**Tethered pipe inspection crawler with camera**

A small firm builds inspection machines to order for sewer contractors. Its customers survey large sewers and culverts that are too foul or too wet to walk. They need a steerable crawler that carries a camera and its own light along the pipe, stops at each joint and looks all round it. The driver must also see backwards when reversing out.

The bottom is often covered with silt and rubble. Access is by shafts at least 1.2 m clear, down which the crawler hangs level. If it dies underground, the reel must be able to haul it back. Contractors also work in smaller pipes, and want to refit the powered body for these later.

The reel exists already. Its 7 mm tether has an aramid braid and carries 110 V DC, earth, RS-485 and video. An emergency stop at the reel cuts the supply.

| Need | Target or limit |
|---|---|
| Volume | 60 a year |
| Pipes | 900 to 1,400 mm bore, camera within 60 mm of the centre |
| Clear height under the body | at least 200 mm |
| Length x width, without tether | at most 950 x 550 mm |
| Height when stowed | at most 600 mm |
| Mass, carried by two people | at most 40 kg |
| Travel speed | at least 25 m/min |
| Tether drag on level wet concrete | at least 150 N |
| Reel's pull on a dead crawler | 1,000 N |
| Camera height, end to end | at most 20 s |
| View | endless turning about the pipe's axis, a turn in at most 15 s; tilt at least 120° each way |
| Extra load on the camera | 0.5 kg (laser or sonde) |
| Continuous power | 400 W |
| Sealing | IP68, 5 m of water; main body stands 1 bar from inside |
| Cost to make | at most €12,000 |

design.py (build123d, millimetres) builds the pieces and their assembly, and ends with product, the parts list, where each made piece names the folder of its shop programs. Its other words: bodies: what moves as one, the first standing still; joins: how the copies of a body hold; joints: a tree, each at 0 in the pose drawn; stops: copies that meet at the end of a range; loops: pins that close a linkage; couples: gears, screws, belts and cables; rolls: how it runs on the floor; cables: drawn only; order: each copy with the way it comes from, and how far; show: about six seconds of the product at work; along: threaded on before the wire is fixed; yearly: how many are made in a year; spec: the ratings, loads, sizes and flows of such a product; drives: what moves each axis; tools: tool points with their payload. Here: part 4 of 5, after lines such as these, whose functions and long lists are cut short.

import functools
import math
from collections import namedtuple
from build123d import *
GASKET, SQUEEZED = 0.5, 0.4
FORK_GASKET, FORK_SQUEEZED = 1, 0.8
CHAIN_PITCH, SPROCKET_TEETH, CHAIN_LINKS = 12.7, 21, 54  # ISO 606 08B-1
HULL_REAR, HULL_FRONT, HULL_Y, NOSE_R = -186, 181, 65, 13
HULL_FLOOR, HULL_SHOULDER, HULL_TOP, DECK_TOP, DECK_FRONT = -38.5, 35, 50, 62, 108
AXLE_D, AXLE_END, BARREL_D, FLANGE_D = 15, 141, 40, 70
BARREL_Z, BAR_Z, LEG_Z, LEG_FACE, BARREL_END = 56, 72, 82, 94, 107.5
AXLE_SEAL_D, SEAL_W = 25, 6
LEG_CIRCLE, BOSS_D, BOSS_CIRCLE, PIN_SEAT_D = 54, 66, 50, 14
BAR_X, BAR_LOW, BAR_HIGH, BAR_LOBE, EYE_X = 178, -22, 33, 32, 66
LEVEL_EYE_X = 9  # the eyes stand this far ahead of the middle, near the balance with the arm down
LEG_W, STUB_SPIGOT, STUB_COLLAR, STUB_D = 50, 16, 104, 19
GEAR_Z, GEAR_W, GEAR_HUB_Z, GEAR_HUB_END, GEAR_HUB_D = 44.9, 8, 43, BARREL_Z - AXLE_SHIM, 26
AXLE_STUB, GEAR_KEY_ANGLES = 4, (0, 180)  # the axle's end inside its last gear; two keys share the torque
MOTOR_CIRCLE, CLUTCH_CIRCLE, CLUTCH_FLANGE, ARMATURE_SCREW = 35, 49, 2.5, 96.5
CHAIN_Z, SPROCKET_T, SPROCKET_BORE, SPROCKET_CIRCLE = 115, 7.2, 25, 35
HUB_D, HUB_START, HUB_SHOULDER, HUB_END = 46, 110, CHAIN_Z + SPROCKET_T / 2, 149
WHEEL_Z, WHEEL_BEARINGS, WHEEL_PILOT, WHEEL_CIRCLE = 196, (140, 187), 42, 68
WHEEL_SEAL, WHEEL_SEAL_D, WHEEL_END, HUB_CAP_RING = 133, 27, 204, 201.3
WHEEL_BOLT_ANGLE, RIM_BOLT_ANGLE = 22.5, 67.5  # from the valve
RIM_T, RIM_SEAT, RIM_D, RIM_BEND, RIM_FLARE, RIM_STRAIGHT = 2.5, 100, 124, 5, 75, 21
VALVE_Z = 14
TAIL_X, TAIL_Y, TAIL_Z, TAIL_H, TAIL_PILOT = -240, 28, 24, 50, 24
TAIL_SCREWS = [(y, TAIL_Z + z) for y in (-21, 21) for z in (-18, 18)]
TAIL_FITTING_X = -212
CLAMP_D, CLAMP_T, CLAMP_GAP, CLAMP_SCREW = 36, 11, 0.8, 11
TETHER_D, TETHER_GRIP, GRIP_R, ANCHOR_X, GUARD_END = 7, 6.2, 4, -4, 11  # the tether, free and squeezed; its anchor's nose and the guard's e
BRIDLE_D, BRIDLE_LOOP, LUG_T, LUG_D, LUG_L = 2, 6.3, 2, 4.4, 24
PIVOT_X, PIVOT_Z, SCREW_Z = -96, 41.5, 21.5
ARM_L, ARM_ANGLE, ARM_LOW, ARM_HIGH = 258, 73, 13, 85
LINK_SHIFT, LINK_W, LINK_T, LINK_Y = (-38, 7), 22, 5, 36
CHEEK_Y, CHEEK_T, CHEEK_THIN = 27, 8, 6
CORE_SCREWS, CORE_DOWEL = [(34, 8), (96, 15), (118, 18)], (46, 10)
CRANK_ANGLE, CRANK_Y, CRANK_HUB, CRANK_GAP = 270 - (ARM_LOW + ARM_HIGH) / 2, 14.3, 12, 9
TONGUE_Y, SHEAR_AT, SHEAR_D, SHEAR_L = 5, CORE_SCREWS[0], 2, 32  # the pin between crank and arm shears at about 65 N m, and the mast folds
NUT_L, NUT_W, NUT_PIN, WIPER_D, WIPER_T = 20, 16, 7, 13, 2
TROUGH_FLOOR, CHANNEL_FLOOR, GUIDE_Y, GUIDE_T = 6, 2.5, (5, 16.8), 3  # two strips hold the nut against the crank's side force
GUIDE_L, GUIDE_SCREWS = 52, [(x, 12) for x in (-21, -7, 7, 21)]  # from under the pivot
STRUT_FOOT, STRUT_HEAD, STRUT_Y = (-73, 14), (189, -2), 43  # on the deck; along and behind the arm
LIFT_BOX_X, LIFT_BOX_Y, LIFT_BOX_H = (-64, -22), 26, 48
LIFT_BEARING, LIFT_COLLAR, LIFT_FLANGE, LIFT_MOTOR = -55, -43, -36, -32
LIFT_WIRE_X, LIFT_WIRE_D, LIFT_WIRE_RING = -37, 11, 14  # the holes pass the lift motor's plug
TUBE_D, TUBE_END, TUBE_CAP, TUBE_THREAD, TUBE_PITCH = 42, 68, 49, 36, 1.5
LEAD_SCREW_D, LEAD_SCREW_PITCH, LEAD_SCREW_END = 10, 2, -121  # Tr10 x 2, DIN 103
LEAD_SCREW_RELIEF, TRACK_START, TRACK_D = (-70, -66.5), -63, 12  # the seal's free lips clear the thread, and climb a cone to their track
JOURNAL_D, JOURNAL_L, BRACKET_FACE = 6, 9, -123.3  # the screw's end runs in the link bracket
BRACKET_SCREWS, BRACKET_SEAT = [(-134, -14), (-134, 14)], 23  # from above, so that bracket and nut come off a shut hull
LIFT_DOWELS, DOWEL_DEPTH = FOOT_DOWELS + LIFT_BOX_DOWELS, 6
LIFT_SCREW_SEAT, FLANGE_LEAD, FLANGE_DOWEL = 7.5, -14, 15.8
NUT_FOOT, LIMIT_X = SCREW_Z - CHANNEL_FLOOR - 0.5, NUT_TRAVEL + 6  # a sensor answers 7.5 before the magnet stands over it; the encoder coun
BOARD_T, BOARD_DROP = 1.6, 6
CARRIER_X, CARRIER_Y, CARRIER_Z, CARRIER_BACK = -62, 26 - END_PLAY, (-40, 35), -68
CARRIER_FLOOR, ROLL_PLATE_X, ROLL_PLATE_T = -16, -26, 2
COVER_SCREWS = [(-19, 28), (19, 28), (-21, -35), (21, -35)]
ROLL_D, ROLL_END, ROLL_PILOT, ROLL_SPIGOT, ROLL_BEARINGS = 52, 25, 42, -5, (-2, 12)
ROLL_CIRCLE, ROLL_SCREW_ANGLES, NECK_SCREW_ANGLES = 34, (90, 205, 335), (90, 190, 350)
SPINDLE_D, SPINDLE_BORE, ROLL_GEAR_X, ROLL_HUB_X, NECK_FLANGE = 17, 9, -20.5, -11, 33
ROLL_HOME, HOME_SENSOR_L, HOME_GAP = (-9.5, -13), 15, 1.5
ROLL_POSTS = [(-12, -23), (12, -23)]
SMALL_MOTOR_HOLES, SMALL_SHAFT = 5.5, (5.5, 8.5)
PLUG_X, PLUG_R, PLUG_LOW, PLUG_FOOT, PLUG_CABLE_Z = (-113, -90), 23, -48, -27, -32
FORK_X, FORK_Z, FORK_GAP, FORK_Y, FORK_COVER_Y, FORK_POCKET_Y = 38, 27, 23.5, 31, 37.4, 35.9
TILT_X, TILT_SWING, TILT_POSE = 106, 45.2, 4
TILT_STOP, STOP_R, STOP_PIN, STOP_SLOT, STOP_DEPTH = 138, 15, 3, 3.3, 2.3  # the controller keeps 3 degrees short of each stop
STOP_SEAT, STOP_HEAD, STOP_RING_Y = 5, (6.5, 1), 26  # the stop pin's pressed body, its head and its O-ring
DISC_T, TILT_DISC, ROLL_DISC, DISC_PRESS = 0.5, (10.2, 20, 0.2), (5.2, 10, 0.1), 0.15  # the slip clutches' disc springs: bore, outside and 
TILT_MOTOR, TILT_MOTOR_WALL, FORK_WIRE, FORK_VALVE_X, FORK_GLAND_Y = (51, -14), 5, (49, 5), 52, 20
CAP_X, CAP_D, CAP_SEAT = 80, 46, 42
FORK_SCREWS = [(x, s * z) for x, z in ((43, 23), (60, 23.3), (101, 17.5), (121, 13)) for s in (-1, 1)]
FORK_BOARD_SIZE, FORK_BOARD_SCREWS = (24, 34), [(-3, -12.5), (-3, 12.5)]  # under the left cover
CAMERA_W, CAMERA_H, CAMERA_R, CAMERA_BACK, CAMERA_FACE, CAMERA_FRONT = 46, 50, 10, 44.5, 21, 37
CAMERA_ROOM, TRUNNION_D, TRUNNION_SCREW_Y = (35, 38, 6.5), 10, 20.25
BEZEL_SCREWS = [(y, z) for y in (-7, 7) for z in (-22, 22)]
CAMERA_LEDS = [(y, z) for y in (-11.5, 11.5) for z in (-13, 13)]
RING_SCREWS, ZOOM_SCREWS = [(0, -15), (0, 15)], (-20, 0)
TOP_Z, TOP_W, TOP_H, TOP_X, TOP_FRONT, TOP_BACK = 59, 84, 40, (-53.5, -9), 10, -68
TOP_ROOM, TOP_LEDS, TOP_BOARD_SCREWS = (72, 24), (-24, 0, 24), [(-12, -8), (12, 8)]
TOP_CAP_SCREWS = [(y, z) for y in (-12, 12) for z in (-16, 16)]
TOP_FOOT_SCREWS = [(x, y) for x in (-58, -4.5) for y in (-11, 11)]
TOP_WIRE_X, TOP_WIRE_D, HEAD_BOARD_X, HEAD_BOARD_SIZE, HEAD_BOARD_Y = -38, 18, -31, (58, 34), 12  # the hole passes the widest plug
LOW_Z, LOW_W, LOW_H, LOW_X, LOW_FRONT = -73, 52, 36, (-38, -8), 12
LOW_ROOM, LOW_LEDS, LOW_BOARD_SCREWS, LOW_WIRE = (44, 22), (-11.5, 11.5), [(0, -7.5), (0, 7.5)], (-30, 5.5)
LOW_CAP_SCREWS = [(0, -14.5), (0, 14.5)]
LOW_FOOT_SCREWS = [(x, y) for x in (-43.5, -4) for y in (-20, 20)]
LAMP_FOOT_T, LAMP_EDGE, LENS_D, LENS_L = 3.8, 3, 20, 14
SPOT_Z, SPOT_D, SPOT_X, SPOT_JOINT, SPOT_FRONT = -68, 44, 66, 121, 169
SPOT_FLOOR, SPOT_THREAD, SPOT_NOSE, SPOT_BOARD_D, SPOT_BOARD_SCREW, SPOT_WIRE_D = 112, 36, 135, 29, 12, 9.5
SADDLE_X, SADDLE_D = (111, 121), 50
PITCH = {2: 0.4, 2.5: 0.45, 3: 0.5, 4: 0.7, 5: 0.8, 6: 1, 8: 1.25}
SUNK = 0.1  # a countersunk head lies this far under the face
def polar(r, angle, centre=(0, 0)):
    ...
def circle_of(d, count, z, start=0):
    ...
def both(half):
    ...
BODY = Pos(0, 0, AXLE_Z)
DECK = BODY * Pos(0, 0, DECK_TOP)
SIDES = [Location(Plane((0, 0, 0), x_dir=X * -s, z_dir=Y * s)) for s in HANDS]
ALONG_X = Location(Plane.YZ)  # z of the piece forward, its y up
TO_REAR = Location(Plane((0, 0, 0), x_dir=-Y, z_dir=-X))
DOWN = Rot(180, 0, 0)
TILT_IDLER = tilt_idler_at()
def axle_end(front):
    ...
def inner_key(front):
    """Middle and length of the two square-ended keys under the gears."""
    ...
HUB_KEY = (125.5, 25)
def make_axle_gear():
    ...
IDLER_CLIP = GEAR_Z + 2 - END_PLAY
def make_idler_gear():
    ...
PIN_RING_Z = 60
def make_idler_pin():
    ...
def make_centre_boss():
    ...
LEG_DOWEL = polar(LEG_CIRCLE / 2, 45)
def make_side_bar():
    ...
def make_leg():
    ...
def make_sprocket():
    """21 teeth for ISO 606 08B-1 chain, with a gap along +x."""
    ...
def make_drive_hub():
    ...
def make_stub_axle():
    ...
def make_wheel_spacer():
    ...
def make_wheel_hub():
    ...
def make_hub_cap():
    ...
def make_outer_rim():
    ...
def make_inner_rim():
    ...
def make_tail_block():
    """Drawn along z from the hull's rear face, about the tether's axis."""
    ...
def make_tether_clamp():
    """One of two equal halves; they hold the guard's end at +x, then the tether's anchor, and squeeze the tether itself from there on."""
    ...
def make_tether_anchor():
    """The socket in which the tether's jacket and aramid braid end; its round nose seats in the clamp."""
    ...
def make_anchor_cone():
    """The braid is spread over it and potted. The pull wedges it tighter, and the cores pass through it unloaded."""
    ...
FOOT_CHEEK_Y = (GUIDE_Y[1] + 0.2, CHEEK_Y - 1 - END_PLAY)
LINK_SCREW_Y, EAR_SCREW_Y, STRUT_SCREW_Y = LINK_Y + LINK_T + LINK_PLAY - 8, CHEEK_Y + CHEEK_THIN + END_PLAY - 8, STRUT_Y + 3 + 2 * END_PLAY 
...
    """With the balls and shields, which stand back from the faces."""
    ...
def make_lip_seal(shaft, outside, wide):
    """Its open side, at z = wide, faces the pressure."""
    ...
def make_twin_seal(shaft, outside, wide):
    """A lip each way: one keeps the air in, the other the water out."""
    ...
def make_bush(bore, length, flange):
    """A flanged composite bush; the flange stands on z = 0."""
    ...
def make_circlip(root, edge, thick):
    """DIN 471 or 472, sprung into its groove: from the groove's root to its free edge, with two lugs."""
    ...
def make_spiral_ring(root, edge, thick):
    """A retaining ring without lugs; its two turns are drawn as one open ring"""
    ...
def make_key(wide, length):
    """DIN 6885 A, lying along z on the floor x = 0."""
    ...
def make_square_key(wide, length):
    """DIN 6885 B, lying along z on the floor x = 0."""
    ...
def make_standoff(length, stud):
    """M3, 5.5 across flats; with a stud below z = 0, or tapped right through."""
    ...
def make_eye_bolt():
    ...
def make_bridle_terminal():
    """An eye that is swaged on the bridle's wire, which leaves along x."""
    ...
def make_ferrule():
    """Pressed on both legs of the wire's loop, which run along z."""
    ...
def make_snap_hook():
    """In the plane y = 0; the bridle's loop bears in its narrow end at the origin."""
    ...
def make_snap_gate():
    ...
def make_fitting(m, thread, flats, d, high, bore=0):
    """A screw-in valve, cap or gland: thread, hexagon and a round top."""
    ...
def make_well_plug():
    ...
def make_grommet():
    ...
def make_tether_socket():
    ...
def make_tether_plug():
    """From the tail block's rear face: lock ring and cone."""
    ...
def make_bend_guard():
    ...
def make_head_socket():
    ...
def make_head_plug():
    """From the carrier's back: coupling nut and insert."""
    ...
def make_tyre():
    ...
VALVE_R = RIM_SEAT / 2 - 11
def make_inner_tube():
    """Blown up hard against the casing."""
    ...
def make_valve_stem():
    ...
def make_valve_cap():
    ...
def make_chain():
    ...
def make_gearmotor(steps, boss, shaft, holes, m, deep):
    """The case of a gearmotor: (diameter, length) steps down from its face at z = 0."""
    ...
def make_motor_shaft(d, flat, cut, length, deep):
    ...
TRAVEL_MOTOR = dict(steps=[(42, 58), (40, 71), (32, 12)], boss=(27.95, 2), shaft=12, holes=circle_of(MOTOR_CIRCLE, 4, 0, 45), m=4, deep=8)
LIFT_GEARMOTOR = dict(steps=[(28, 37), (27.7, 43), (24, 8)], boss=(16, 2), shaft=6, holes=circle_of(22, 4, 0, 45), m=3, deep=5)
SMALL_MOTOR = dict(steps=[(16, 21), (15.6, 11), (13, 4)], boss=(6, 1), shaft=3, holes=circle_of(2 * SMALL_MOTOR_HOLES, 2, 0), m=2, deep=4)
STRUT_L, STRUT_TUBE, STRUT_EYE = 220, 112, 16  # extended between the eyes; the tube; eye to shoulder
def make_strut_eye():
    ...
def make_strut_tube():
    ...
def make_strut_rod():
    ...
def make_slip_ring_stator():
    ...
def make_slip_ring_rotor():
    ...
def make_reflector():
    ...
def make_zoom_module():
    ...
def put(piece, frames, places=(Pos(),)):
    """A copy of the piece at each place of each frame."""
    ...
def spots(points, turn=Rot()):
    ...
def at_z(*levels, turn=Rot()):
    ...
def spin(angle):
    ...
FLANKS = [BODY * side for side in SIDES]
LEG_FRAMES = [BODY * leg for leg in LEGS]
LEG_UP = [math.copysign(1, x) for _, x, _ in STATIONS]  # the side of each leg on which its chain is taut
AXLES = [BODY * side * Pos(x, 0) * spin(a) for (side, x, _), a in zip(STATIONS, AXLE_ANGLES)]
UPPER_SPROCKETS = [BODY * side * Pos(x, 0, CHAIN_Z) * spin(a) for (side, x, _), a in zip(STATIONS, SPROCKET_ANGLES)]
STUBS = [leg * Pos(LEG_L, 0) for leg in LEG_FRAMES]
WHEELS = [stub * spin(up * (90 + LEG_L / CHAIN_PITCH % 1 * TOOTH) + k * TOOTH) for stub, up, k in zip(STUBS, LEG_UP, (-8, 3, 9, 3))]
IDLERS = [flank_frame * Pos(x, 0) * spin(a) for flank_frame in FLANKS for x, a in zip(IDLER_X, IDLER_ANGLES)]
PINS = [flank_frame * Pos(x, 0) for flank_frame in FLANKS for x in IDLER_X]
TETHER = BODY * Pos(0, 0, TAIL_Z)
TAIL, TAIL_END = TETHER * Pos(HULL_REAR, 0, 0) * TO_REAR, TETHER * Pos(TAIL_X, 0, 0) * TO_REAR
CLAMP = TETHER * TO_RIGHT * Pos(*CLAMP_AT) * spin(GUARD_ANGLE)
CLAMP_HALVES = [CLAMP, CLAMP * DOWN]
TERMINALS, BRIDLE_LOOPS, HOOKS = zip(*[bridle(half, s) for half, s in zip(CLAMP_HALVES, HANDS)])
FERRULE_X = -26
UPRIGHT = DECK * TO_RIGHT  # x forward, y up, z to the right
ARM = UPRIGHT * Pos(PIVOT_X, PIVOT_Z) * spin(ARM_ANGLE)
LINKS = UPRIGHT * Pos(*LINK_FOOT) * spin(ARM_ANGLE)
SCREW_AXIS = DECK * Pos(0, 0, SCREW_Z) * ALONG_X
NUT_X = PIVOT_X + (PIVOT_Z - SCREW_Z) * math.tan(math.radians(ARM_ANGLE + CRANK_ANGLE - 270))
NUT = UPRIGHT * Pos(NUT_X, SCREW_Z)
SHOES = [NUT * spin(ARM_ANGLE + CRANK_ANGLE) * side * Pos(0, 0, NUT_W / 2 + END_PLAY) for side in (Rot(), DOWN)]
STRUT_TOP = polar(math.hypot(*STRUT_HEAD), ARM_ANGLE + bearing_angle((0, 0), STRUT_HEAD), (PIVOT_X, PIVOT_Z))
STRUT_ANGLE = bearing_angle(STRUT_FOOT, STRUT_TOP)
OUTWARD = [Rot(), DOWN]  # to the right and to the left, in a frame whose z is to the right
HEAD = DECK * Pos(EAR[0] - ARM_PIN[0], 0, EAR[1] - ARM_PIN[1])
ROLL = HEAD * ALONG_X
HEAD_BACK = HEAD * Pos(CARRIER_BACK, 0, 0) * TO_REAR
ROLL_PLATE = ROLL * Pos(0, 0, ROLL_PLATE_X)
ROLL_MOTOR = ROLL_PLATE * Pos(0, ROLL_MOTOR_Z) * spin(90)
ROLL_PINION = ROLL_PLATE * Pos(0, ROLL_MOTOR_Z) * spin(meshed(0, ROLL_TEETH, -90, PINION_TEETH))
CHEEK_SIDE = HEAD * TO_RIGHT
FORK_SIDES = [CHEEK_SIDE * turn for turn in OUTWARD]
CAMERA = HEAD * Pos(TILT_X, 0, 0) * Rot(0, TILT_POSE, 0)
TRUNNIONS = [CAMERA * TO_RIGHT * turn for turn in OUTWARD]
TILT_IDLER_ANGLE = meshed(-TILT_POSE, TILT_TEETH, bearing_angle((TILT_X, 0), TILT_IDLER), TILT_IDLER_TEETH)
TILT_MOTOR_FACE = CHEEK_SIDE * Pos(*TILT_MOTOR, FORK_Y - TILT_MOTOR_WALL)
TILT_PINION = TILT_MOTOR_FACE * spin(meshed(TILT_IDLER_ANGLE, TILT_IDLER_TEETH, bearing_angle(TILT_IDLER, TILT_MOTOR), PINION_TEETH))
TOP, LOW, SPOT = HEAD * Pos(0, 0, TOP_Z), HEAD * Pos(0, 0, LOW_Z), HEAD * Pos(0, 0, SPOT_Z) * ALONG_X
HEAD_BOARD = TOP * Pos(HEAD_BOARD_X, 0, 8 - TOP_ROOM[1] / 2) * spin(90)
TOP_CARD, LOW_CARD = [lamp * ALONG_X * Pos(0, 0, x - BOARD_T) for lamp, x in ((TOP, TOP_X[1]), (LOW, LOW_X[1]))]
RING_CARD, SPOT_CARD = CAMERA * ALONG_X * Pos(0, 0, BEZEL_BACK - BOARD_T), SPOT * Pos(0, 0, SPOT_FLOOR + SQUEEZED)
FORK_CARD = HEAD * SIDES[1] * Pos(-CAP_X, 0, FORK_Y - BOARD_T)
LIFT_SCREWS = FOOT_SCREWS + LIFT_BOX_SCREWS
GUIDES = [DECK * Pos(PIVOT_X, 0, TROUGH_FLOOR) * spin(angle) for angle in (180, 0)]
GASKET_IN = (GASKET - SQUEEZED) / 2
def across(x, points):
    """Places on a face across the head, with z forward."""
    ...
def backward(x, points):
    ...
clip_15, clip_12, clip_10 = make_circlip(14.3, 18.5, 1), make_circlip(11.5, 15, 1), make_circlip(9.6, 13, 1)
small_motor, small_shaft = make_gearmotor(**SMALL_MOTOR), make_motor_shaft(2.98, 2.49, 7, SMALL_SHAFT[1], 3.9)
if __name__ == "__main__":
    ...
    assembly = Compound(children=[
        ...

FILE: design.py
        *put(make_square_key(5, inner_key(True)[1]), AXLES[::2], [spin(a) * Pos(AXLE_D / 2 - 3, 0, inner_key(True)[0]) for a in GEAR_KEY_ANGLES]),  # Front gear key
        *put(make_square_key(5, inner_key(False)[1]), AXLES[1::2], [spin(a) * Pos(AXLE_D / 2 - 3, 0, inner_key(False)[0]) for a in GEAR_KEY_ANGLES]),  # Rear gear key
        *put(make_axle_gear(), AXLES),  # Axle gear
        *[frame * Pos(0, 0, axle_end(k % 2 == 0) + AXLE_STUB - 1) * clip_15 for k, frame in enumerate(AXLES)],  # Gear circlip
        *put(make_idler_pin(), [PINS[k] for k in (0, 2, 3, 5)]),  # Idler pin
        *put(make_centre_boss(), FLANKS),  # Centre boss
        *put(make_sunk_screw(4, 12), FLANKS, spots(circle_of(BOSS_CIRCLE, 4, BAR_Z - SUNK, 45))),  # Centre boss screw
        *put(make_o_ring(11.5, 1.5), PINS, at_z(PIN_RING_Z)),  # Idler pin seal
        *put(make_idler_gear(), IDLERS),  # Idler gear
        *put(make_bush(10, 7, 18), IDLERS, at_z(GEAR_Z + GEAR_W)),  # Idler bush
        *put(clip_10, PINS, at_z(IDLER_CLIP - 1)),  # Idler circlip

        *put(make_side_bar(), FLANKS),  # Side bar
        *put(make_cap_screw(8, 16), FLANKS, at_z(LEG_Z - 4.5)),  # Side bar screw
        *put(make_eye_bolt(), [BODY], spots((LEVEL_EYE_X, y, BAR_HIGH) for y in both((BAR_Z + LEG_Z) / 2))),  # Lowering eye
        *put(make_leg(), LEG_FRAMES),  # Leg
        *put(make_dowel(5, 20), LEG_FRAMES, [Pos(*LEG_DOWEL, BAR_Z + 1)]),  # Leg dowel
        *put(make_cap_screw(5, 25), LEG_FRAMES, spots(circle_of(LEG_CIRCLE, 4, LEG_FACE - 3))),  # Leg screw
        *put(clip_15, AXLES, at_z(HUB_START - 1)),  # Hub circlip
        *put(make_key(5, HUB_KEY[1]), AXLES, [Pos(AXLE_D / 2 - 3, 0, HUB_KEY[0])]),  # Hub key
        *put(make_drive_hub(), AXLES),  # Drive hub
        *put(make_ring(6.4, 18, 1.6), AXLES, at_z(AXLE_END)),  # Hub washer
        *put(make_cap_screw(6, 16), AXLES, at_z(AXLE_END + 1.6)),  # Hub screw
        *put(make_sprocket(), UPPER_SPROCKETS + [wheel * Pos(0, 0, CHAIN_Z) for wheel in WHEELS]),  # Sprocket
        *put(make_button_screw(5, 16), AXLES + WHEELS, spots(circle_of(SPROCKET_CIRCLE, 3, HUB_SHOULDER - SPROCKET_T, 60), DOWN)),  # Sprocket screw
        *put(make_chain(), [leg * Pos(0, 0, CHAIN_Z) * (Rot() if up > 0 else DOWN) for leg, up in zip(LEG_FRAMES, LEG_UP)]),  # Chain
        *put(make_stub_axle(), STUBS),  # Stub axle
        *put(make_ring(8.4, 23, 4), STUBS, at_z(LEG_Z - 4)),  # Stub washer
        *put(make_button_screw(8, 20), STUBS, at_z(LEG_Z - 4, turn=DOWN)),  # Stub screw
        *put(make_wheel_hub(), WHEELS),  # Wheel hub
        *put(make_lip_seal(STUB_D, WHEEL_SEAL_D, SEAL_W), WHEELS, at_z(WHEEL_SEAL + SEAL_W, turn=DOWN)),  # Wheel seal
        *put(make_outer_ring("6002"), STUBS, at_z(*WHEEL_BEARINGS)),  # Wheel bearing outer
        *put(make_inner_ring("6002"), STUBS, at_z(*WHEEL_BEARINGS)),  # Wheel bearing inner
        *put(make_wheel_spacer(), STUBS, at_z(WHEEL_BEARINGS[0] + 9)),  # Wheel spacer
        *put(make_circlip(33.7, 28, 1.2), WHEELS, at_z(WHEEL_BEARINGS[1] + 9)),  # Wheel circlip
        *put(make_ring(6.4, 18, 1.6), STUBS, at_z(WHEEL_BEARINGS[1] + 9)),  # Wheel washer
        *put(make_cap_screw(6, 16), STUBS, at_z(WHEEL_BEARINGS[1] + 10.6)),  # Wheel end screw
        *put(make_hub_cap(), WHEELS),  # Hub cap
        *put(make_o_ring(29.5, 1.5), WHEELS, at_z(HUB_CAP_RING)),  # Hub cap seal
        *put(make_inner_rim(), WHEELS, at_z(WHEEL_Z, turn=DOWN)),  # Inner rim
        *put(make_outer_rim(), WHEELS, at_z(WHEEL_Z)),  # Outer rim
        *put(make_button_screw(5, 12), WHEELS, spots(circle_of(WHEEL_CIRCLE, 4, WHEEL_Z + RIM_T, RIM_BOLT_ANGLE))),  # Rim bolt
        *put(make_lock_nut(), WHEELS, spots(circle_of(WHEEL_CIRCLE, 4, WHEEL_Z - RIM_T, RIM_BOLT_ANGLE), DOWN)),  # Rim nut
        *put(make_button_screw(8, 16), WHEELS, spots(circle_of(WHEEL_CIRCLE, 4, WHEEL_Z + RIM_T, WHEEL_BOLT_ANGLE))),  # Wheel bolt
        *put(make_tyre(), WHEELS, at_z(WHEEL_Z)),  # Tyre
        *put(make_inner_tube(), WHEELS, at_z(WHEEL_Z)),  # Inner tube
        *put(make_valve_stem(), WHEELS, [Pos(VALVE_R, 0, WHEEL_Z + VALVE_Z)]),  # Valve stem
        *put(make_valve_cap(), WHEELS, [Pos(VALVE_R, 0, WHEEL_Z + VALVE_Z)]),  # Valve cap

        TAIL * make_tail_block(),  # Tail block-1
        TAIL * Pos(0, 0, 0.75) * make_o_ring(30, 2),  # Tail seal-1
        *put(make_cap_screw(5, 45), [BODY], backward(HULL_REAR - 36, TAIL_SCREWS)),  # Tail screw
        TETHER * Pos(TAIL_FITTING_X, 0, TAIL_H / 2) * make_fitting(8, 8, 14, 11, 13),  # Fill valve-1
        *put(make_eye_bolt(), [TETHER * Pos(TAIL_FITTING_X, 0, 0) * side for side in SIDES], at_z(TAIL_Y)),  # Bridle eye
        TAIL_END * make_tether_socket(),  # Tether socket-1
        TAIL_END * make_tether_plug(),  # Tether plug-1
        TETHER * make_bend_guard(),  # Bend guard-1
        *put(make_tether_clamp(), CLAMP_HALVES),  # Tether clamp
        CLAMP * Pos(ANCHOR_X, 0) * Rot(0, 90, 0) * make_tether_anchor(),  # Tether anchor-1
        CLAMP * Pos(ANCHOR_X, 0) * Rot(0, 90, 0) * make_anchor_cone(),  # Anchor cone-1
        *put(make_bridle_terminal(), TERMINALS),  # Bridle terminal
        *put(make_ferrule(), BRIDLE_LOOPS, [Pos(FERRULE_X, 0) * TO_REAR]),  # Bridle ferrule
        *put(make_snap_hook(), HOOKS),  # Snap hook
        *put(make_snap_gate(), HOOKS),  # Snap hook gate
        *put(make_cap_screw(5, 20), CLAMP_HALVES, [Pos(0, CLAMP_SCREW, CLAMP_T + LUG_T)]),  # Tether clamp screw

        *put(make_dowel(4, 12), [DECK], spots((*p, -DOWEL_DEPTH) for p in LIFT_DOWELS)),  # Lift dowel
        DECK * make_lift_foot(),  # Lift foot-1
        *put(make_guide_strip(), GUIDES),  # Guide strip
        *put(make_sunk_screw(3, 8), GUIDES, spots((*p, GUIDE_T - SUNK) for p in GUIDE_SCREWS)),  # Guide screw
        DECK * make_link_bracket(),  # Link bracket-1
        *put(make_cap_screw(5, 30), [DECK], spots((*p, BRACKET_SEAT) for p in BRACKET_SCREWS)),  # Bracket screw
        DECK * make_lift_housing(),  # Lift housing-1
        DECK * Pos(LIFT_WIRE_X, 0, -0.56) * make_o_ring(LIFT_WIRE_RING, 1.5),  # Lift wire seal-1
        *put(make_ring(6.7, 11, 1), [BODY], spots((*p, HULL_TOP + LIFT_SCREW_SEAT - 1) for p in LIFT_SCREWS)),  # Bonded seal
        *put(make_cap_screw(6, 16), [BODY], spots([(*p, HULL_TOP + LIFT_SCREW_SEAT - 1) for p in LIFT_SCREWS], DOWN)),  # Lift screw
        SCREW_AXIS * make_motor_tube(),  # Motor tube-1
        SCREW_AXIS * Pos(0, 0, LIFT_BOX_X[1] - 1.6) * make_o_ring(34, 2),  # Motor tube seal-1
        SCREW_AXIS * make_motor_flange(),  # Motor flange-1
        SCREW_AXIS * Pos(0, FLANGE_DOWEL, LIFT_FLANGE - 4.5) * make_dowel(2, 8),  # Flange dowel-1
        SCREW_AXIS * Pos(0, 0, LIFT_MOTOR) * DOWN * make_gearmotor(**LIFT_GEARMOTOR),  # Lift motor-1
        SCREW_AXIS * Pos(0, 0, LIFT_MOTOR) * DOWN * make_motor_shaft(5.98, 5.49, 12, 16, 4.9),  # Lift motor shaft-1
        *put(make_sunk_screw(3, 8), [SCREW_AXIS], spots(circle_of(22, 4, LIFT_FLANGE + SUNK, 45), DOWN)),  # Lift motor screw
        SCREW_AXIS * make_lead_screw(),  # Lead screw-1
        SCREW_AXIS * Pos(COUPLING_D / 2, 0, COUPLING_SCREW) * Rot(0, 90, 0) * make_set_screw(4, 5),  # Coupling screw-1
        SCREW_AXIS * Pos(0, 0, LIFT_COLLAR) * make_thrust_sleeve(),  # Thrust sleeve-1
        SCREW_AXIS * Pos(0, 0, LIFT_BEARING) * make_outer_ring("3001"),  # Lift bearing outer-1
        SCREW_AXIS * Pos(0, 0, LIFT_BEARING) * make_inner_ring("3001"),  # Lift bearing inner-1
        SCREW_AXIS * Pos(0, 0, LIFT_BEARING - 1) * clip_12,  # Lift circlip-1
        SCREW_AXIS * Pos(0, 0, LIFT_SEAL) * make_twin_seal(TRACK_D, 19, 5),  # Lift seal-1
        SCREW_AXIS * Pos(0, 0, BRACKET_FACE - 8.3) * make_ring(JOURNAL_D, JOURNAL_D + 2, 8),  # Screw bush-1
        NUT * make_lift_nut(),  # Lift nut-1
        *put(make_screw_wiper(), [SCREW_AXIS], at_z(NUT_X - NUT_L / 2, NUT_X + NUT_L / 2 - WIPER_T)),  # Screw wiper
        *put(make_lift_shoe(), SHOES),  # Lift shoe
        DECK * Pos(NUT_X, 0, SCREW_Z - NUT_FOOT) * make_ring(0, 6, 3),  # Nut magnet-1
        *put(make_bush(10, 10, 18), [ARM * turn for turn in OUTWARD], at_z(FOOT_CHEEK_Y[1])),  # Foot bush
        ARM * make_arm_core(),  # Arm core-1
        ARM * make_lift_crank(),  # Lift crank-1
        ARM * Pos(*SHEAR_AT) * make_shear_pin(),  # Shear pin-1
        ARM * make_right_cheek(),  # Right cheek-1
        ARM * make_left_cheek(),  # Left cheek-1
        ARM * spin(PIVOT_SCREW_ANGLE) * make_pivot_shaft(),  # Pivot shaft-1
        ARM * spin(PIVOT_SCREW_ANGLE) * Pos(CRANK_HUB - 1.5, 0) * Rot(0, 90, 0) * make_set_screw(4, 6),  # Pivot set screw-1
        *put(make_sunk_screw(4, 16), [ARM * Pos(*p) * turn for turn in OUTWARD for p in CORE_SCREWS], at_z(CHEEK_Y + CHEEK_THIN - SUNK)),  # Cheek screw
        *put(make_dowel(4, 12), [ARM * Pos(*CORE_DOWEL) * turn for turn in OUTWARD], at_z(CHEEK_Y - 6)),  # Cheek dowel
        *put(make_bush(8, 5.5, 15), [ARM * Pos(ARM_L, 0) * turn for turn in OUTWARD], at_z(CHEEK_Y, turn=DOWN)),  # Ear bush
        *put(make_shoulder_screw(8, 8, 6, 8), [ARM * Pos(ARM_L, 0) * turn for turn in OUTWARD], at_z(EAR_SCREW_Y)),  # Ear screw
        *put(make_levelling_link(), [LINKS * turn for turn in OUTWARD], at_z(LINK_Y)),  # Levelling link
        *put(make_bush(8, 5.5, 15), [LINKS * Pos(x, 0) * turn for turn in OUTWARD for x in (0, ARM_L)], at_z(LINK_Y, turn=DOWN)),  # Link bush
        *put(make_shoulder_screw(8, 8, 6, 8), [LINKS * Pos(x, 0) * turn for turn in OUTWARD for x in (0, ARM_L)], at_z(LINK_SCREW_Y)),  # Link screw
        *put(make_strut_tube(), [UPRIGHT * Pos(*STRUT_TOP) * spin(STRUT_ANGLE + 180)], at_z(STRUT_Y, -STRUT_Y)),  # Gas spring tube
        *put(make_strut_eye(), [UPRIGHT * Pos(*STRUT_TOP) * spin(STRUT_ANGLE + 180)], at_z(STRUT_Y, -STRUT_Y)),  # Gas spring eye
        *put(make_strut_rod(), [UPRIGHT * Pos(*STRUT_FOOT) * spin(STRUT_ANGLE)], at_z(STRUT_Y, -STRUT_Y)),  # Gas spring rod
        *put(make_strut_spacer(), [UPRIGHT * Pos(*p) * turn for turn in OUTWARD for p in (STRUT_FOOT, STRUT_TOP)], at_z(CHEEK_Y + CHEEK_T)),  # Strut spacer
        *put(make_shoulder_screw(6, 12, 5, 7), [UPRIGHT * Pos(*p) * turn for turn in OUTWARD for p in (STRUT_FOOT, STRUT_TOP)], at_z(STRUT_SCREW_Y)),  # Strut screw

        HEAD * make_carrier(),  # Carrier-1
        ROLL * Pos(0, 0, CARRIER_X - SQUEEZED - GASKET_IN) * make_carrier_gasket(),  # Carrier gasket-1
        HEAD * make_carrier_cover(),  # Carrier cover-1
        *put(make_sunk_screw(3, 12), [HEAD], backward(CARRIER_BACK + SUNK, COVER_SCREWS)),  # Carrier cover screw
        HEAD_BACK * make_head_socket(),  # Head socket-1
        HEAD_BACK * make_head_plug(),  # Head plug-1
        HEAD * make_plug_housing(),  # Plug housing-1
        HEAD * Pos(PLUG_WELL_X, 0, PLUG_LOW) * DOWN * make_well_plug(),  # Well plug-1
        HEAD * Pos(PLUG_X[0], 0, PLUG_CABLE_Z) * TO_REAR * make_grommet(),  # Plug grommet-1
        ROLL * make_roll_housing(),  # Roll housing-1
        ROLL * Pos(0, 0, -2.25) * make_o_ring(39.5, 1.5),  # Roll housing seal-1
        *put(make_cap_screw(3, 14), [HEAD], backward(CARRIER_FLOOR + 3.3, [polar(ROLL_CIRCLE / 2, a) for a in ROLL_SCREW_ANGLES])),  # Roll housing screw
        *put(make_outer_ring("6803"), [ROLL], at_z(*ROLL_BEARINGS)),  # Roll bearing outer
        *put(make_inner_ring("6803"), [ROLL], at_z(*ROLL_BEARINGS)),  # Roll bearing inner
        ROLL * Pos(0, 0, ROLL_CLIP) * make_spiral_ring(27.2, 23.2, 1.2),  # Roll bearing circlip-1
        ROLL * Pos(0, 0, ROLL_SEAL) * make_twin_seal(20, 30, 5),  # Roll seal-1
        *put(make_roll_spacer(), [ROLL], at_z(ROLL_HUB_X, ROLL_BEARINGS[0] + 5)),  # Roll spacer
        ROLL * make_roll_spindle(),  # Roll spindle-1
        ROLL * Pos(SPINDLE_D / 2 - 1.8, 0, ROLL_KEY[0]) * make_key(3, ROLL_KEY[1]),  # Roll key-1
        ROLL * make_roll_gear(),  # Roll gear-1
        ROLL * Pos(*ROLL_HOME, ROLL_GEAR_X) * make_ring(0, 4, 2),  # Roll magnet-1
        ROLL * Pos(*ROLL_HOME, ROLL_GEAR_X - HOME_GAP) * DOWN * make_ring(0, 5, HOME_SENSOR_L),  # Roll home sensor-1
        ROLL * Pos(0, 0, ROLL_GEAR_X - 1) * make_circlip(16.2, 20.5, 1),  # Roll gear circlip-1
        *put(make_standoff(CARRIER_FLOOR - ROLL_PLATE_X - ROLL_PLATE_T, 6), [HEAD], backward(CARRIER_FLOOR, ROLL_POSTS)),  # Roll post
        ROLL_PLATE * make_roll_plate(),  # Roll plate-1
        *put(make_button_screw(3, 6), [HEAD], backward(ROLL_PLATE_X, ROLL_POSTS)),  # Roll plate screw
        ROLL_MOTOR * small_motor,  # Roll motor-1
        ROLL_PINION * small_shaft,  # Roll motor shaft-1
        *put(make_cap_screw(2, 5), [ROLL_MOTOR], spots(circle_of(2 * SMALL_MOTOR_HOLES, 2, ROLL_PLATE_T))),  # Roll motor screw
        ROLL_PINION * make_roll_clutch_hub(),  # Roll clutch hub-1
        ROLL_PINION * make_roll_pinion(),  # Roll pinion-1
        ROLL_PINION * Pos(0, 0, SLIP_PINION[1]) * make_roll_clutch_washer(),  # Roll clutch washer-1
        *put(make_disc_spring(*ROLL_DISC), [ROLL_PINION], at_z(SLIP_NUT - DISC_T, SLIP_NUT, turn=DOWN)),  # Roll clutch spring
        ROLL_PINION * Pos(0, 0, SLIP_NUT) * make_lock_nut(),  # Roll clutch nut-1
        ROLL_PLATE * make_slip_ring_stator(),  # Slip ring stator-1
        ROLL_PLATE * make_slip_ring_rotor(),  # Slip ring rotor-1
        *put(make_cap_screw(2, 4), [ROLL_PLATE], spots([(x, 0, -2) for x in both(SLIP_RING_SCREW)], DOWN)),  # Slip ring screw

        HEAD * make_fork(),  # Fork-1
        ROLL * Pos(0, 0, FORK_X + 2.05) * make_o_ring(13.5, 1.5),  # Neck seal-1
        *put(make_cap_screw(3, 10), [HEAD], backward(NECK_FLANGE, [polar(ROLL_CIRCLE / 2, a) for a in NECK_SCREW_ANGLES])),  # Neck screw
        HEAD * Pos(FORK_VALVE_X, 0, FORK_Z) * make_fitting(5, 5, 10, 8, 12),  # Camera valve-1
        HEAD * Pos(TILT_MOTOR[0], FORK_GLAND_Y, -FORK_Z) * DOWN * make_fitting(6, 4, 9, 8, 8, 3.7),  # Fork gland-1
        TILT_MOTOR_FACE * small_motor,  # Tilt motor-1
        TILT_PINION * small_shaft,  # Tilt motor shaft-1
        TILT_PINION * make_pinion(),  # Pinion-1
        *put(make_cap_screw(2, 6), [TILT_MOTOR_FACE], spots(circle_of(2 * SMALL_MOTOR_HOLES, 2, TILT_MOTOR_WALL - 2.2))),  # Tilt motor screw
        CHEEK_SIDE * Pos(*TILT_IDLER, FORK_Y - 4.2) * make_dowel(4, 8),  # Tilt idler pin-1
        CHEEK_SIDE * Pos(*TILT_IDLER) * spin(TILT_IDLER_ANGLE) * make_tilt_idler(),  # Tilt idler-1
        *put(make_outer_ring("6800"), TRUNNIONS, at_z(FORK_Y - 5)),  # Tilt bearing outer
        *put(make_inner_ring("6800"), TRUNNIONS, at_z(FORK_Y - 5)),  # Tilt bearing inner
        *put(make_twin_seal(TRUNNION_D, 15, 2), TRUNNIONS, at_z(FORK_GAP)),  # Tilt seal
        TRUNNIONS[0] * make_drive_trunnion(),  # Drive trunnion-1
        TRUNNIONS[0] * make_tilt_gear(),  # Tilt gear-1
        *put(make_disc_spring(*TILT_DISC), TRUNNIONS[:1], at_z(TILT_CLIP + DISC_T, TILT_CLIP)),  # Tilt clutch spring
        TRUNNIONS[0] * Pos(0, 0, TILT_CLIP - 1) * clip_10,  # Tilt clutch circlip-1
        TRUNNIONS[1] * make_wire_trunnion(),  # Wire trunnion-1
        TRUNNIONS[1] * Pos(0, 0, TRUNNION_START) * make_ring(5, 6.1, FORK_Y - 1 - TRUNNION_START),  # Trunnion liner-1
        CHEEK_SIDE * Pos(TILT_X - STOP_R, 0) * make_tilt_stop_pin(),  # Tilt stop pin-1

        CHEEK_SIDE * Pos(TILT_X - STOP_R, 0, STOP_RING_Y) * make_o_ring(3.5, 1),  # Stop pin seal-1
        TRUNNIONS[1] * Pos(CAP_X - TILT_X, 0, CAMERA_W / 2 - 3) * make_ring(0, 6, 3),  # Tilt magnet-1
        FORK_CARD * make_fork_board(),  # Fork board-1
        *put(make_cap_screw(2, 5), [FORK_CARD], spots((*p, BOARD_T) for p in FORK_BOARD_SCREWS)),  # Fork board screw
        *put(make_fork_gasket(), [CHEEK_SIDE], at_z(*[y - FORK_GASKET / 2 for y in both(-FORK_Y - FORK_SQUEEZED / 2)])),  # Fork gasket
        CHEEK_SIDE * make_right_fork_cover(),  # Right fork cover-1
        CHEEK_SIDE * make_left_fork_cover(),  # Left fork cover-1
        *put(make_fork_cap(), FORK_SIDES, [Pos(CAP_X, 0)]),  # Fork cap
        *put(make_cap_screw(2, 8), FORK_SIDES, spots((*p, FORK_COVER_Y - 2.2) for p in FORK_SCREWS)),  # Fork cover screw
        CAMERA * make_camera_housing(),  # Camera housing-1
        *put(make_set_screw(3, 16), [CAMERA], across(TRUNNION_FLAT + 16, [(y, 0) for y in both(TRUNNION_SCREW_Y)])),  # Trunnion screw
        CAMERA * make_zoom_module(),  # Zoom module-1
        *put(make_sunk_screw(2.5, 10), [CAMERA], spots([(x, 0, SUNK - CAMERA_H / 2) for x in ZOOM_SCREWS], DOWN)),  # Zoom screw
        CAMERA * ALONG_X * Pos(0, 0, CAMERA_FACE - GASKET_IN) * make_bezel_gasket(),  # Bezel gasket-1
        CAMERA * make_camera_bezel(),  # Camera bezel-1
        *put(make_cap_screw(2, 12), [CAMERA], across(BEZEL_BACK + 7, BEZEL_SCREWS)),  # Bezel screw
        CAMERA * ALONG_X * Pos(0, 0, CAMERA_FRONT - 3.5) * make_ring(0, 24, 3),  # Camera window-1
        *put(make_ring(0, 8, 11.5), [CAMERA], across(CAMERA_FRONT - 12, CAMERA_LEDS)),  # Camera lamp lens
        RING_CARD * make_ring_board(),  # Ring board-1
        *put(make_cap_screw(2, 6), [CAMERA], backward(BEZEL_BACK - BOARD_T, RING_SCREWS)),  # Ring board screw

        HEAD * make_spot_saddle(),  # Spot saddle-1
        *put(make_cap_screw(3, 40), [HEAD], spots([(*p, SPOT_Z + 14) for p in SADDLE_SCREWS], DOWN)),  # Saddle screw
        HEAD * Pos(sum(SADDLE_X) / 2, 0, SPOT_Z - SPOT_D / 2 - 10) * DOWN * make_cap_screw(5, 10),  # Spot clamp screw-1
        SPOT * make_spot_body(),  # Spot body-1
        SPOT * make_spot_hood(),  # Spot hood-1
        SPOT * Pos(0, 0, SPOT_JOINT + 1.6) * make_o_ring(34.5, 1.5),  # Spot seal-1
        SPOT * Pos(0, 0, SPOT_GLASS) * make_ring(0, 34, 4),  # Spot window-1
        SPOT * Pos(0, 0, SPOT_FLOOR - GASKET_IN) * make_spot_pad(),  # Spot pad-1
        SPOT_CARD * make_spot_board(),  # Spot board-1
        SPOT * make_reflector(),  # Spot reflector-1
        *put(make_cap_screw(2, 6), [SPOT_CARD], spots((*p, BOARD_T) for p in SPOT_BOARD_SCREWS)),  # Spot board screw
        SPOT * Pos(0, 0, SPOT_X) * DOWN * make_fitting(8, 5, 14, 13, 14, 3.7),  # Spot gland-1

        TOP * make_top_housing(),  # Top housing-1
        HEAD * Pos(HEAD_BOARD_X, 0, CARRIER_Z[1] - 0.56) * make_o_ring(35, 1.5),  # Top housing seal-1
        *put(make_sunk_screw(3, 10), [HEAD], spots((*p, CARRIER_Z[1] + LAMP_FOOT_T - SUNK) for p in TOP_FOOT_SCREWS)),  # Top housing screw
        HEAD_BOARD * make_head_board(),  # Head board-1
        *put(make_standoff(8, 0), [HEAD_BOARD], spots((x, 0, -8) for x in both(HEAD_BOARD_Y))),  # Head board post
        *put(make_button_screw(3, 5), [HEAD_BOARD], spots((x, 0, BOARD_T) for x in both(HEAD_BOARD_Y))),  # Head board screw
        *put(make_sunk_screw(3, 16), [TOP], spots([(HEAD_BOARD_X, y, TOP_FOOT_Z + SUNK) for y in both(HEAD_BOARD_Y)], DOWN)),  # Head post screw
        *put(make_top_gasket(), [TOP * ALONG_X], at_z(TOP_X[1] - GASKET_IN, TOP_X[0] - SQUEEZED - GASKET_IN)),  # Top gasket
        TOP * make_top_front(),  # Top front-1
        TOP * make_top_back(),  # Top back-1
        *put(make_cap_screw(3, 16), [TOP], across(TOP_X[1] + SQUEEZED + 10, TOP_CAP_SCREWS)),  # Top front screw
        *put(make_cap_screw(3, 12), [TOP], backward(TOP_X[0] - SQUEEZED - 6, TOP_CAP_SCREWS)),  # Top back screw
        TOP * ALONG_X * Pos(0, 0, TOP_BACK + 1.5) * make_ring(0, 22, 12),  # Rear camera-1
        TOP_CARD * Pos(0, 0, BOARD_T - GASKET_IN) * make_top_lamp_pad(),  # Top lamp pad-1
        TOP_CARD * make_top_lamp_board(),  # Top lamp board-1
        *put(make_cap_screw(2, 6), [TOP], backward(TOP_X[1] - BOARD_T, TOP_BOARD_SCREWS)),  # Top lamp board screw
        *put(make_ring(0, LENS_D, LENS_L), [TOP], across(TOP_FRONT - 2 - LENS_L, [(y, 0) for y in TOP_LEDS])),  # Top lens
        LOW * make_low_housing(),  # Low housing-1
        HEAD * Pos(*LOW_WIRE, CARRIER_Z[0] + 0.56) * make_o_ring(9, 1.5),  # Low housing seal-1
        *put(make_button_screw(3, 10), [HEAD], spots([(*p, CARRIER_Z[0] - LAMP_FOOT_T) for p in LOW_FOOT_SCREWS], DOWN)),  # Low housing screw
        LOW * ALONG_X * Pos(0, 0, LOW_X[1] - GASKET_IN) * make_low_gasket(),  # Low gasket-1
        LOW * make_low_front(),  # Low front-1
        *put(make_cap_screw(3, 16), [LOW], across(LOW_X[1] + SQUEEZED + 10, LOW_CAP_SCREWS)),  # Low front screw
        LOW_CARD * Pos(0, 0, BOARD_T - GASKET_IN) * make_low_lamp_pad(),  # Low lamp pad-1
        LOW_CARD * make_low_lamp_board(),  # Low lamp board-1
        *put(make_cap_screw(2, 6), [LOW], backward(LOW_X[1] - BOARD_T, LOW_BOARD_SCREWS)),  # Low lamp board screw
        *put(make_ring(0, LENS_D, LENS_L), [LOW], across(LOW_FRONT - 2 - LENS_L, [(y, 0) for y in LOW_LEDS])),  # Low lens
    ])


# ---- Bill of materials
ALU, STAINLESS, SHEET_304, GEAR_STEEL = "aluminium 6061-T6", "stainless steel 303", "stainless steel 304", "alloy steel 42CrMo4"


def made(material, finish, *names, **more):
    return {name: {"folder": name.lower().replace(" ", "_"), "material": material, "finish": finish, **more} for name in names}


def standard(code, *names, **more):
    return {name: {"bought": code, **more} for name in names}


def screws(code, *names):
    return standard(code, *names, finish="stainless steel")


def bought(what, material, finish, grams, *names, **more):
    return standard(what, *names, material=material, finish=finish, grams=grams, **more)


def thread(male, m, pitch, start, end, at=(0, 0)):
    return {"male": male, "d": m, "pitch": pitch, "from": [*at, start], "to": [*at, end]}


def stud(m, length, pitch=None):
    return [thread(True, m, pitch or PITCH[m], 0, -length)]


def tapped_face(holes, m, deep, **_):
    return [thread(False, m, PITCH[m], 0, -deep, p[:2]) for p in holes]


def ball_bearing(code, *names):
    return standard(f"BEARING {code}", *[f"{name} {ring}" for name in names for ring in ("inner", "outer")])


def double_row(size, grams, name):
    what = f"double-row angular contact ball bearing {size}"
    return {**bought(what, "bearing steel 100Cr6", "steel", grams[0], f"{name} outer"), **bought(what, "bearing steel 100Cr6", "steel", grams[1], f"{name} inner")}


def circlip(what, grams, *names):
    return bought(what, "spring steel", "blackened spring steel", grams, *names, flexible=True)


def key(size, grams, *names):
    return bought(f"parallel key DIN6885 A {size}", "steel C45", "steel", grams, *names)


def bush(size, grams, *names):
    return bought(f"flanged composite bush {size}", "mild steel strip with sintered bronze and PTFE lining", "tin-plated steel", grams, *names)


def wet_bush(what, grams, *names):
    return bought(f"{what}, plastic, for use under water", "acetal (POM) with solid lubricant", "dark grey plastic", grams, *names)


def gearmotor(what, grams, sizes, *names):
    return {**bought(what, "steel and zinc", "steel", grams[0], *names, threads=tapped_face(**sizes)), **bought(what, "steel C45", "steel", grams[1], *[f"{name} shaft" for name in names])}


CLUTCH, TYRE = "electromagnetic tooth clutch 42 mm, 24 V, 7 W, 25 N m", "pneumatic tyre 3.00-4, block tread, with inner tube"
GAS_SPRING, SLIP_RING = f"gas spring with eyes 6/15, stroke 70, length {STRUT_L}, 100 N", "capsule slip ring 12.5 mm, 12 ways, 2 A, with video pair"
TETHER_CONNECTOR = "subsea connector M24, 8 poles, 250 V 10 A, IP68"  # 110 V, its return, earth, RS-485 A and B, video, its return, and one spare
HEAD_CONNECTOR = "circular connector M20, 8 poles, 60 V 5 A, IP68"
SNAP_HOOK = "snap hook DIN 5299 C 60 x 6, stainless, 120 kg"

# 303 is cold-drawn bar; 420 and 42CrMo4 come quenched and tempered. Every screw but the earth screw goes in with medium threadlocker.
# Valves, glands, sockets, the dryer, the pressure sensor and the self-sealing screws have a captive ring under the head, which isn't drawn
PIECES = {
    **made(ALU, "aluminium", "Hull", "Belly plate", "Motor bulkhead", "Pinion bulkhead", "Side bar", "Wheel spacer", "Tail block", "Lift foot", "Motor flange", "Thrust sleeve",
           "Arm core", "Right cheek", "Left cheek", "Carrier", "Carrier cover", "Fork", "Right fork cover", "Left fork cover", "Camera housing", "Camera bezel",
           "Top housing", "Top front", "Top back", "Low housing", "Low front", "Spot saddle", "Wheel hub"),
    **made(ALU, "aluminium", "Lift housing", threads=[{"male": False, "d": TUBE_THREAD, "pitch": TUBE_PITCH, "from": [LIFT_BOX_X[1] - 4, 0, SCREW_Z], "to": [LIFT_BOX_X[1] - 11.5, 0, SCREW_Z]}]),
    **made(ALU, "aluminium", "Motor tube", threads=[thread(True, TUBE_THREAD, TUBE_PITCH, LIFT_MOTOR, LIFT_BOX_X[1] - 3)]),
    **made(ALU, "aluminium", "Plug housing"),  # once wired, it is potted through its well, which seals and holds the cable; the resin isn't drawn
    **made(ALU, "aluminium", "Spot body", threads=[thread(True, SPOT_THREAD, 1, SPOT_NOSE, SPOT_JOINT + 3.2)]),
    **made(ALU, "aluminium", "Spot hood", threads=[thread(False, SPOT_THREAD, 1, SPOT_JOINT + 4, SPOT_GLASS - 3)]),
    **made(ALU, "black anodised", "Deck", "Link bracket"),
    **made(ALU, "grey anodised", "Leg"),
    **made("aluminium 5052-H32", "aluminium", "Inner rim", "Outer rim"),
    **made("stainless steel 420", "stainless steel", "Front axle", "Rear axle", "Stub axle"),  # hardened and ground where the seals run
    **made(STAINLESS, "stainless steel", "Idler pin", "Centre boss", "Axle housing", "Drive hub", "Sprocket", "Tether clamp",
           "Pivot shaft", "Strut spacer", "Roll housing", "Roll spindle", "Roll spacer", "Fork cap", "Drive trunnion", "Wire trunnion"),
    **made("stainless steel 420", "stainless steel", "Lead screw", threads=[thread(True, LEAD_SCREW_D, LEAD_SCREW_PITCH, LEAD_SCREW_END, LEAD_SCREW_RELIEF[0])]),  # hardened and ground where the seal runs
    **made("phosphor bronze", "bronze", "Lift nut", threads=[{"male": False, "d": LEAD_SCREW_D, "pitch": LEAD_SCREW_PITCH, "from": [NUT_L / 2 - WIPER_T, 0, 0], "to": [WIPER_T - NUT_L / 2, 0, 0]}]),
    **made(SHEET_304, "stainless steel", "Levelling link", "Service cover", "Roll plate"),
    **made(GEAR_STEEL, "steel", "Pinion shaft", "Axle gear", "Idler gear"),
    **made("brass C360", "brass", "Roll gear", "Pinion", "Tilt idler"),
    **made("rubber NBR", "black rubber", "Service gasket", "Carrier gasket", "Fork gasket", "Bezel gasket", "Top gasket", "Low gasket"),
    **made("FR4", "green plastic", "Drive board", "Control board", "Head board"),
    **made("FR4", "white plastic", "Top lamp board", "Low lamp board", "Spot board", "Ring board"),
    **made("FR4", "green plastic", "Fork board"),
    **made("silicone", "grey rubber", "Top lamp pad", "Low lamp pad", "Spot pad"),  # ceramic-filled sheet, 3 W/mK
    **made(ALU, "aluminium", "Hub cap"),
    **made(STAINLESS, "stainless steel", "Lift shoe"),
    **made("stainless steel 420", "stainless steel", "Lift crank"),
    **made("phosphor bronze", "bronze", "Shear pin"),
    **made(SHEET_304, "stainless steel", "Guide strip", "Roll clutch washer"),
    **made("felt", "grey felt", "Screw wiper"),
    **made(STAINLESS, "stainless steel", "Roll clutch hub", threads=[thread(True, SLIP_D, PITCH[SLIP_D], SLIP_HUB[1], SLIP_NUT - 1)]),
    **made("brass C360", "brass", "Roll pinion", "Tilt gear"),
    **made("aluminium 5052-H32", "aluminium", "Right gear guard", "Left gear guard"),
    **made("PVC", "grey plastic", "Loom duct"),
    **made("FR4", "green plastic", "Converter board"),
    **made(STAINLESS, "stainless steel", "Tilt stop pin", "Tether anchor", "Anchor cone"),

    **gearmotor("planetary gear motor 42 mm with encoder, 24 V, 150 W, 78 rpm, 15 N m", (920, 30), TRAVEL_MOTOR, "Travel motor"),
    **gearmotor("planetary gear motor 28 mm with encoder, 24 V, 20 W, 60 rpm, 1.6 N m", (205, 5), LIFT_GEARMOTOR, "Lift motor"),
    **gearmotor("planetary gear motor 16 mm with encoder, 12 V, 17 rpm, 0.27 N m", (33, 0.6), SMALL_MOTOR, "Roll motor", "Tilt motor"),
    **bought(CLUTCH, "steel and copper", "black steel", 150, "Clutch coil"),
    **bought(CLUTCH, "steel", "steel", 75, "Clutch rotor"),
    **bought(f"armature of an {CLUTCH}", "steel", "steel", 90, "Clutch armature", threads=[{"male": False, "d": 4, "pitch": PITCH[4], "from": [12, 0, ARMATURE_SCREW], "to": [5, 0, ARMATURE_SCREW]}]),
    **bought("straight bevel pinion, module 2, 15 teeth, hardened", "steel C45", "blackened steel", 55, "Bevel pinion"),
    **bought("straight bevel wheel, module 2, 30 teeth, hardened", "steel C45", "blackened steel", 160, "Bevel wheel"),
    **bought(f"roller chain 08B-1 with connecting link, {CHAIN_LINKS} pitches", "steel", "blackened steel", 480, "Chain"),
    **bought(TYRE, "rubber", "black rubber", 900, "Tyre"),
    **bought(TYRE, "butyl rubber", "black rubber", 170, "Inner tube", flexible=True, threads=[thread(False, 6, 1, VALVE_Z, VALVE_Z + 4.5, (VALVE_R, 0))]),
    **bought("screw-on valve stem", "brass", "brass", 7, "Valve stem", threads=[thread(True, 6, 1, 0, 5), thread(True, 7.7, 0.8, 20, 15)]),
    **bought("tyre valve cap", "PP", "black plastic", 0.6, "Valve cap", threads=[thread(False, 7.7, 0.8, 15, 20)]),
    **bought(GAS_SPRING, "mild steel S235", "black paint", 62, "Gas spring tube"),
    **bought(GAS_SPRING, "zinc", "zinc steel", 7, "Gas spring eye"),
    **bought(GAS_SPRING, "steel C35", "chrome", 30, "Gas spring rod"),
    **bought(SLIP_RING, "PC", "black plastic", 8, "Slip ring stator"),
    **bought(SLIP_RING, "PC", "black plastic", 2, "Slip ring rotor"),
    **bought("half-brick DC/DC converter, 110 V to 24 V, 500 W", "aluminium and epoxy", "black plastic", 110, "Converter"),
    **bought("thick-film power resistor TO-247, 6.8 ohm, 100 W, insulated", "ceramic and epoxy", "black plastic", 4, "Brake resistor"),
    **bought("covered fuse holder 5 x 20 with ceramic fuse T6.3 A, 300 V DC", "PA6", "black plastic", 5, "Fuse holder"),
    **bought("colour zoom camera module, 10 x optical, 12 V 3 W", "PC and glass", "black plastic", 75, "Zoom module",
             threads=[thread(False, 2.5, 0.45, -CAMERA_ROOM[1] / 2, 6 - CAMERA_ROOM[1] / 2, (x, 0)) for x in ZOOM_SCREWS]),
    **bought("sealed miniature camera 22 x 12 with LED ring, 12 V 1 W", "aluminium and glass", "black plastic", 10, "Rear camera"),
    **bought("Hall switch 5 x 10, 5 V, 3.5 mT", "PBT-GF30", "black plastic", 1, "Limit sensor"),
    **bought("threaded Hall switch M5 x 0.5 x 15, 3.3 V, with thread seal", "stainless steel 303", "stainless steel", 2, "Roll home sensor", threads=[thread(True, 5, 0.5, 0, HOME_SENSOR_L)]),
    **bought("self-adhesive gap pad 10 x 16 x 6.6, soft silicone, 3 W/mK", "silicone", "grey rubber", 2.5, "Gap pad"),
    **bought("pressure sensor M8 x 1, 0 to 2.5 bar, 5 V", "stainless steel 304", "black plastic", 14, "Pressure sensor", threads=stud(8, 8, 1)),
    **bought("relief valve M8 x 1, 1 bar", "brass", "brass", 16, "Relief valve", threads=stud(8, 8, 1)),
    **bought("tank valve M8 x 1 with cap", "stainless steel 304", "stainless steel", 12, "Fill valve", threads=stud(8, 8, 1)),
    **bought("tank valve M5 with cap", "stainless steel 304", "stainless steel", 6, "Camera valve", threads=stud(5, 5)),
    **bought("screw-in desiccant cartridge M16 x 1.5", "acetal (POM)", "black plastic", 45, "Dryer cartridge", threads=stud(16, 10, 1.5)),
    **bought("cable gland M12 x 1.5, IP68", "PA6", "black plastic", 4, "Deck gland", threads=stud(12, 8, 1.5)),
    **bought("cable gland M8 x 1, IP68", "PA6", "black plastic", 2, "Spot gland", threads=stud(8, 5, 1)),
    **bought("cable gland M6, IP68", "brass", "black plastic", 3, "Fork gland", threads=stud(6, 4)),
    **bought("socket screw plug M16 x 1.5", "stainless steel 304", "stainless steel", 9, "Well plug", threads=stud(16, 7, 1.5)),
    **bought("nylon P-clip 5 mm, 10 wide, M4, black", "PA6", "black plastic", 0.6, "Cable clip", flexible=True),
    **bought("cable tie 2.5 x 100, nylon, 80 N", "PA6", "white plastic", 0.3, "Cable tie", flexible=True),
    **bought("PTFE sleeve 5 x 6, cut to length", "PTFE", "white plastic", 0.2, "Trunnion liner"),
    **bought("crimp ring terminal M4, 1.5 mm2", "copper", "tin-plated steel", 0.7, "Earth terminal"),
    **bought("serrated lock washer DIN6798 A M4, 4.3 x 8 x 0.5", "stainless steel 304", "stainless steel", 0.1, "Earth washer"),
    **bought("rubber grommet 6 x 9", "rubber NBR", "black rubber", 0.5, "Plug grommet"),
    **bought(f"socket of a {TETHER_CONNECTOR}", "stainless steel 316", "stainless steel", 190, "Tether socket", threads=[*stud(24, 14, 1.5), thread(True, 30, 2, 44, 32)]),
    **bought(f"plug of a {TETHER_CONNECTOR}", "stainless steel 316", "stainless steel", 260, "Tether plug", threads=[thread(False, 30, 2, 32, 44)]),
    **bought("close-wound spring bend guard 12 x 7.4", "stainless steel 304", "stainless steel", 64, "Bend guard"),
    **bought(SNAP_HOOK, "stainless steel 316", "stainless steel", 22.9, "Snap hook"),
    **bought(SNAP_HOOK, "stainless steel 316", "stainless steel", 6.4, "Snap hook gate"),
    **bought("swage eye terminal M5 for 2 mm wire rope", "stainless steel 316", "stainless steel", 3, "Bridle terminal"),
    **bought("ferrule for 2 mm wire rope", "stainless steel 316", "stainless steel", 1, "Bridle ferrule"),
    **bought(f"socket of a {HEAD_CONNECTOR}", "stainless steel 316", "stainless steel", 35, "Head socket", threads=[*stud(20, 5.5, 1.5), thread(True, 24, 1, 14, 6)]),
    **bought(f"plug of a {HEAD_CONNECTOR}", "stainless steel 316", "stainless steel", 70, "Head plug",
             threads=[thread(False, 24, 1, 6, 14), thread(True, 20, 1.5, CARRIER_BACK - PLUG_X[1] + 8, CARRIER_BACK - PLUG_X[1])]),
    **bought("sapphire window 24 x 3", "glass", "clear", 5, "Camera window"),
    **bought("toughened glass window 34 x 4", "glass", "clear", 9, "Spot window"),
    **bought("LED reflector 30 x 26", "aluminium", "chrome", 3, "Spot reflector"),
    **bought("LED collimator lens 20 x 14", "acrylic", "clear", 4, "Top lens", "Low lens"),
    **bought("LED collimator lens 8 x 11.5", "acrylic", "clear", 0.6, "Camera lamp lens"),

    **double_row("3002, 15 x 32 x 13", (29, 15), "Axle bearing"),
    **double_row("3201, 12 x 32 x 15.9", (34, 18), "Pinion bearing"),
    **double_row("3001, 12 x 28 x 12", (21, 10), "Lift bearing"),
    **ball_bearing("6002", "Wheel bearing"),
    **ball_bearing("6803", "Roll bearing"),
    **ball_bearing("6800", "Tilt bearing"),
    **wet_bush("plain bush 6 x 8 x 8", 0.25, "Screw bush"),
    **bush("10 x 12 x 7, flange 18", 2.9, "Idler bush"),
    **wet_bush("flanged plain bush 10 x 12 x 10, flange 18", 0.7, "Foot bush"),
    **wet_bush("flanged plain bush 8 x 10 x 5.5, flange 15", 0.35, "Ear bush", "Link bush"),
    **bought("rotary shaft pressure seal 15 x 25 x 6 with dust lip, nbr, 5 bar", "rubber", "black rubber", 4.5, "Axle seal"),
    **bought("rotary shaft pressure seal 19 x 27 x 6 with dust lip, nbr, 5 bar", "rubber", "black rubber", 4, "Wheel seal"),
    **bought("double-acting rotary shaft seal 12 x 19 x 5, nbr, 5 bar", "rubber", "black rubber", 2, "Lift seal"),
    **bought("double-acting rotary shaft seal 20 x 30 x 5, nbr, 5 bar", "rubber", "black rubber", 4.5, "Roll seal"),
    **bought("double-acting rotary shaft seal 10 x 15 x 2, nbr, machined to size", "rubber", "black rubber", 0.3, "Tilt seal"),
    **bought("O-ring 209 x 2.5, nbr", "rubber NBR", "black rubber", 4, "Deck seal"),
    **bought("O-ring 282 x 2, nbr", "rubber NBR", "black rubber", 3.5, "Belly seal"),
    **bought("bonded seal M6, 6.7 x 11 x 1, nitrile, 400 bar", "stainless steel 316 and nitrile", "stainless steel", 0.4, "Bonded seal"),
    **standard("ORING 37x2", "Axle housing seal"),
    **standard("ORING 30x2", "Tail seal"),
    **standard("ORING 39.5x1.5", "Roll housing seal"),
    **standard("ORING 35x1.5", "Top housing seal"),
    **standard("ORING 34x2", "Motor tube seal"),
    **standard("ORING 34.5x1.5", "Spot seal"),
    **standard("ORING 29.5x1.5", "Hub cap seal"),
    **standard("ORING 13.5x1.5", "Neck seal"),
    **standard("ORING 11.5x1.5", "Idler pin seal"),
    **standard("ORING 14x1.5", "Lift wire seal"),
    **standard("ORING 9x1.5", "Low housing seal"),
    **standard("ORING 3.5x1", "Stop pin seal"),
    **bought("disc spring DIN 2093 C, 20 x 10.2 x 0.5, 254 N", "spring steel 51CrV4", "blackened spring steel", 0.91, "Tilt clutch spring", flexible=True),
    **bought("disc spring DIN 2093 A, 10 x 5.2 x 0.5, 325 N", "spring steel 51CrV4", "blackened spring steel", 0.22, "Roll clutch spring", flexible=True),
    **standard("MAGNET 6x3", "Nut magnet", "Tilt magnet"),
    **standard("MAGNET 4x2", "Roll magnet"),
    **circlip("shaft circlip DIN 471 10 x 1, groove 9.6 x 1.1", 0.34, "Idler circlip", "Tilt clutch circlip"),
    **circlip("shaft circlip DIN 471 12 x 1, groove 11.5 x 1.1", 0.5, "Clutch circlip", "Lift circlip"),
    **circlip("shaft circlip DIN 471 15 x 1, groove 14.3 x 1.1", 0.7, "Gear circlip"),
    **bought("shaft circlip DIN 471 15 x 1, groove 14.3 x 1.1, stainless", "stainless spring steel 301", "stainless steel", 0.7, "Hub circlip", flexible=True),
    **circlip("shaft circlip DIN 471 17 x 1, groove 16.2 x 1.1", 0.8, "Roll gear circlip"),
    **circlip("spiral retaining ring for a bore, 26 x 1.2, wall 2, groove 27.2 x 1.3", 1.5, "Roll bearing circlip"),
    **circlip("bore circlip DIN 472 32 x 1.2, groove 33.7 x 1.3", 2.2, "Wheel circlip"),
    **bought("parallel key DIN6885 A 5 x 5 x 25, stainless", "stainless steel 316", "stainless steel", 4.7, "Hub key"),
    **bought("bright key steel 5 x 5, C45, cut square to 25", "steel C45", "steel", 4.9, "Front gear key"),
    **bought("bright key steel 5 x 5, C45, cut square to 12", "steel C45", "steel", 2.35, "Rear gear key"),
    **key("4 x 4 x 16", 1.9, "Clutch key"),
    **key("3 x 3 x 8", 0.5, "Roll key"),
    **standard("ISO2338 5x20", "Leg dowel", finish="stainless steel"),
    **bought("coiled spring pin, heavy duty, ISO8748 4 x 20", "spring steel", "blackened spring steel", 1.5, "Pinion pin"),
    **standard("ISO2338 4x18", "Bulkhead dowel"),
    **standard("ISO2338 4x12", "Cheek dowel", "Lift dowel", finish="stainless steel"),
    **standard("ISO2338 4x8", "Tilt idler pin"),
    **standard("ISO2338 2x8", "Flange dowel"),
    **bought("shim ring DIN988 15 x 21 x 1", "steel", "steel", 1.3, "Axle shim"),
    **bought("large washer ISO7093 M6, 6.4 x 18 x 1.6", "stainless steel 304", "stainless steel", 2.8, "Hub washer", "Wheel washer"),
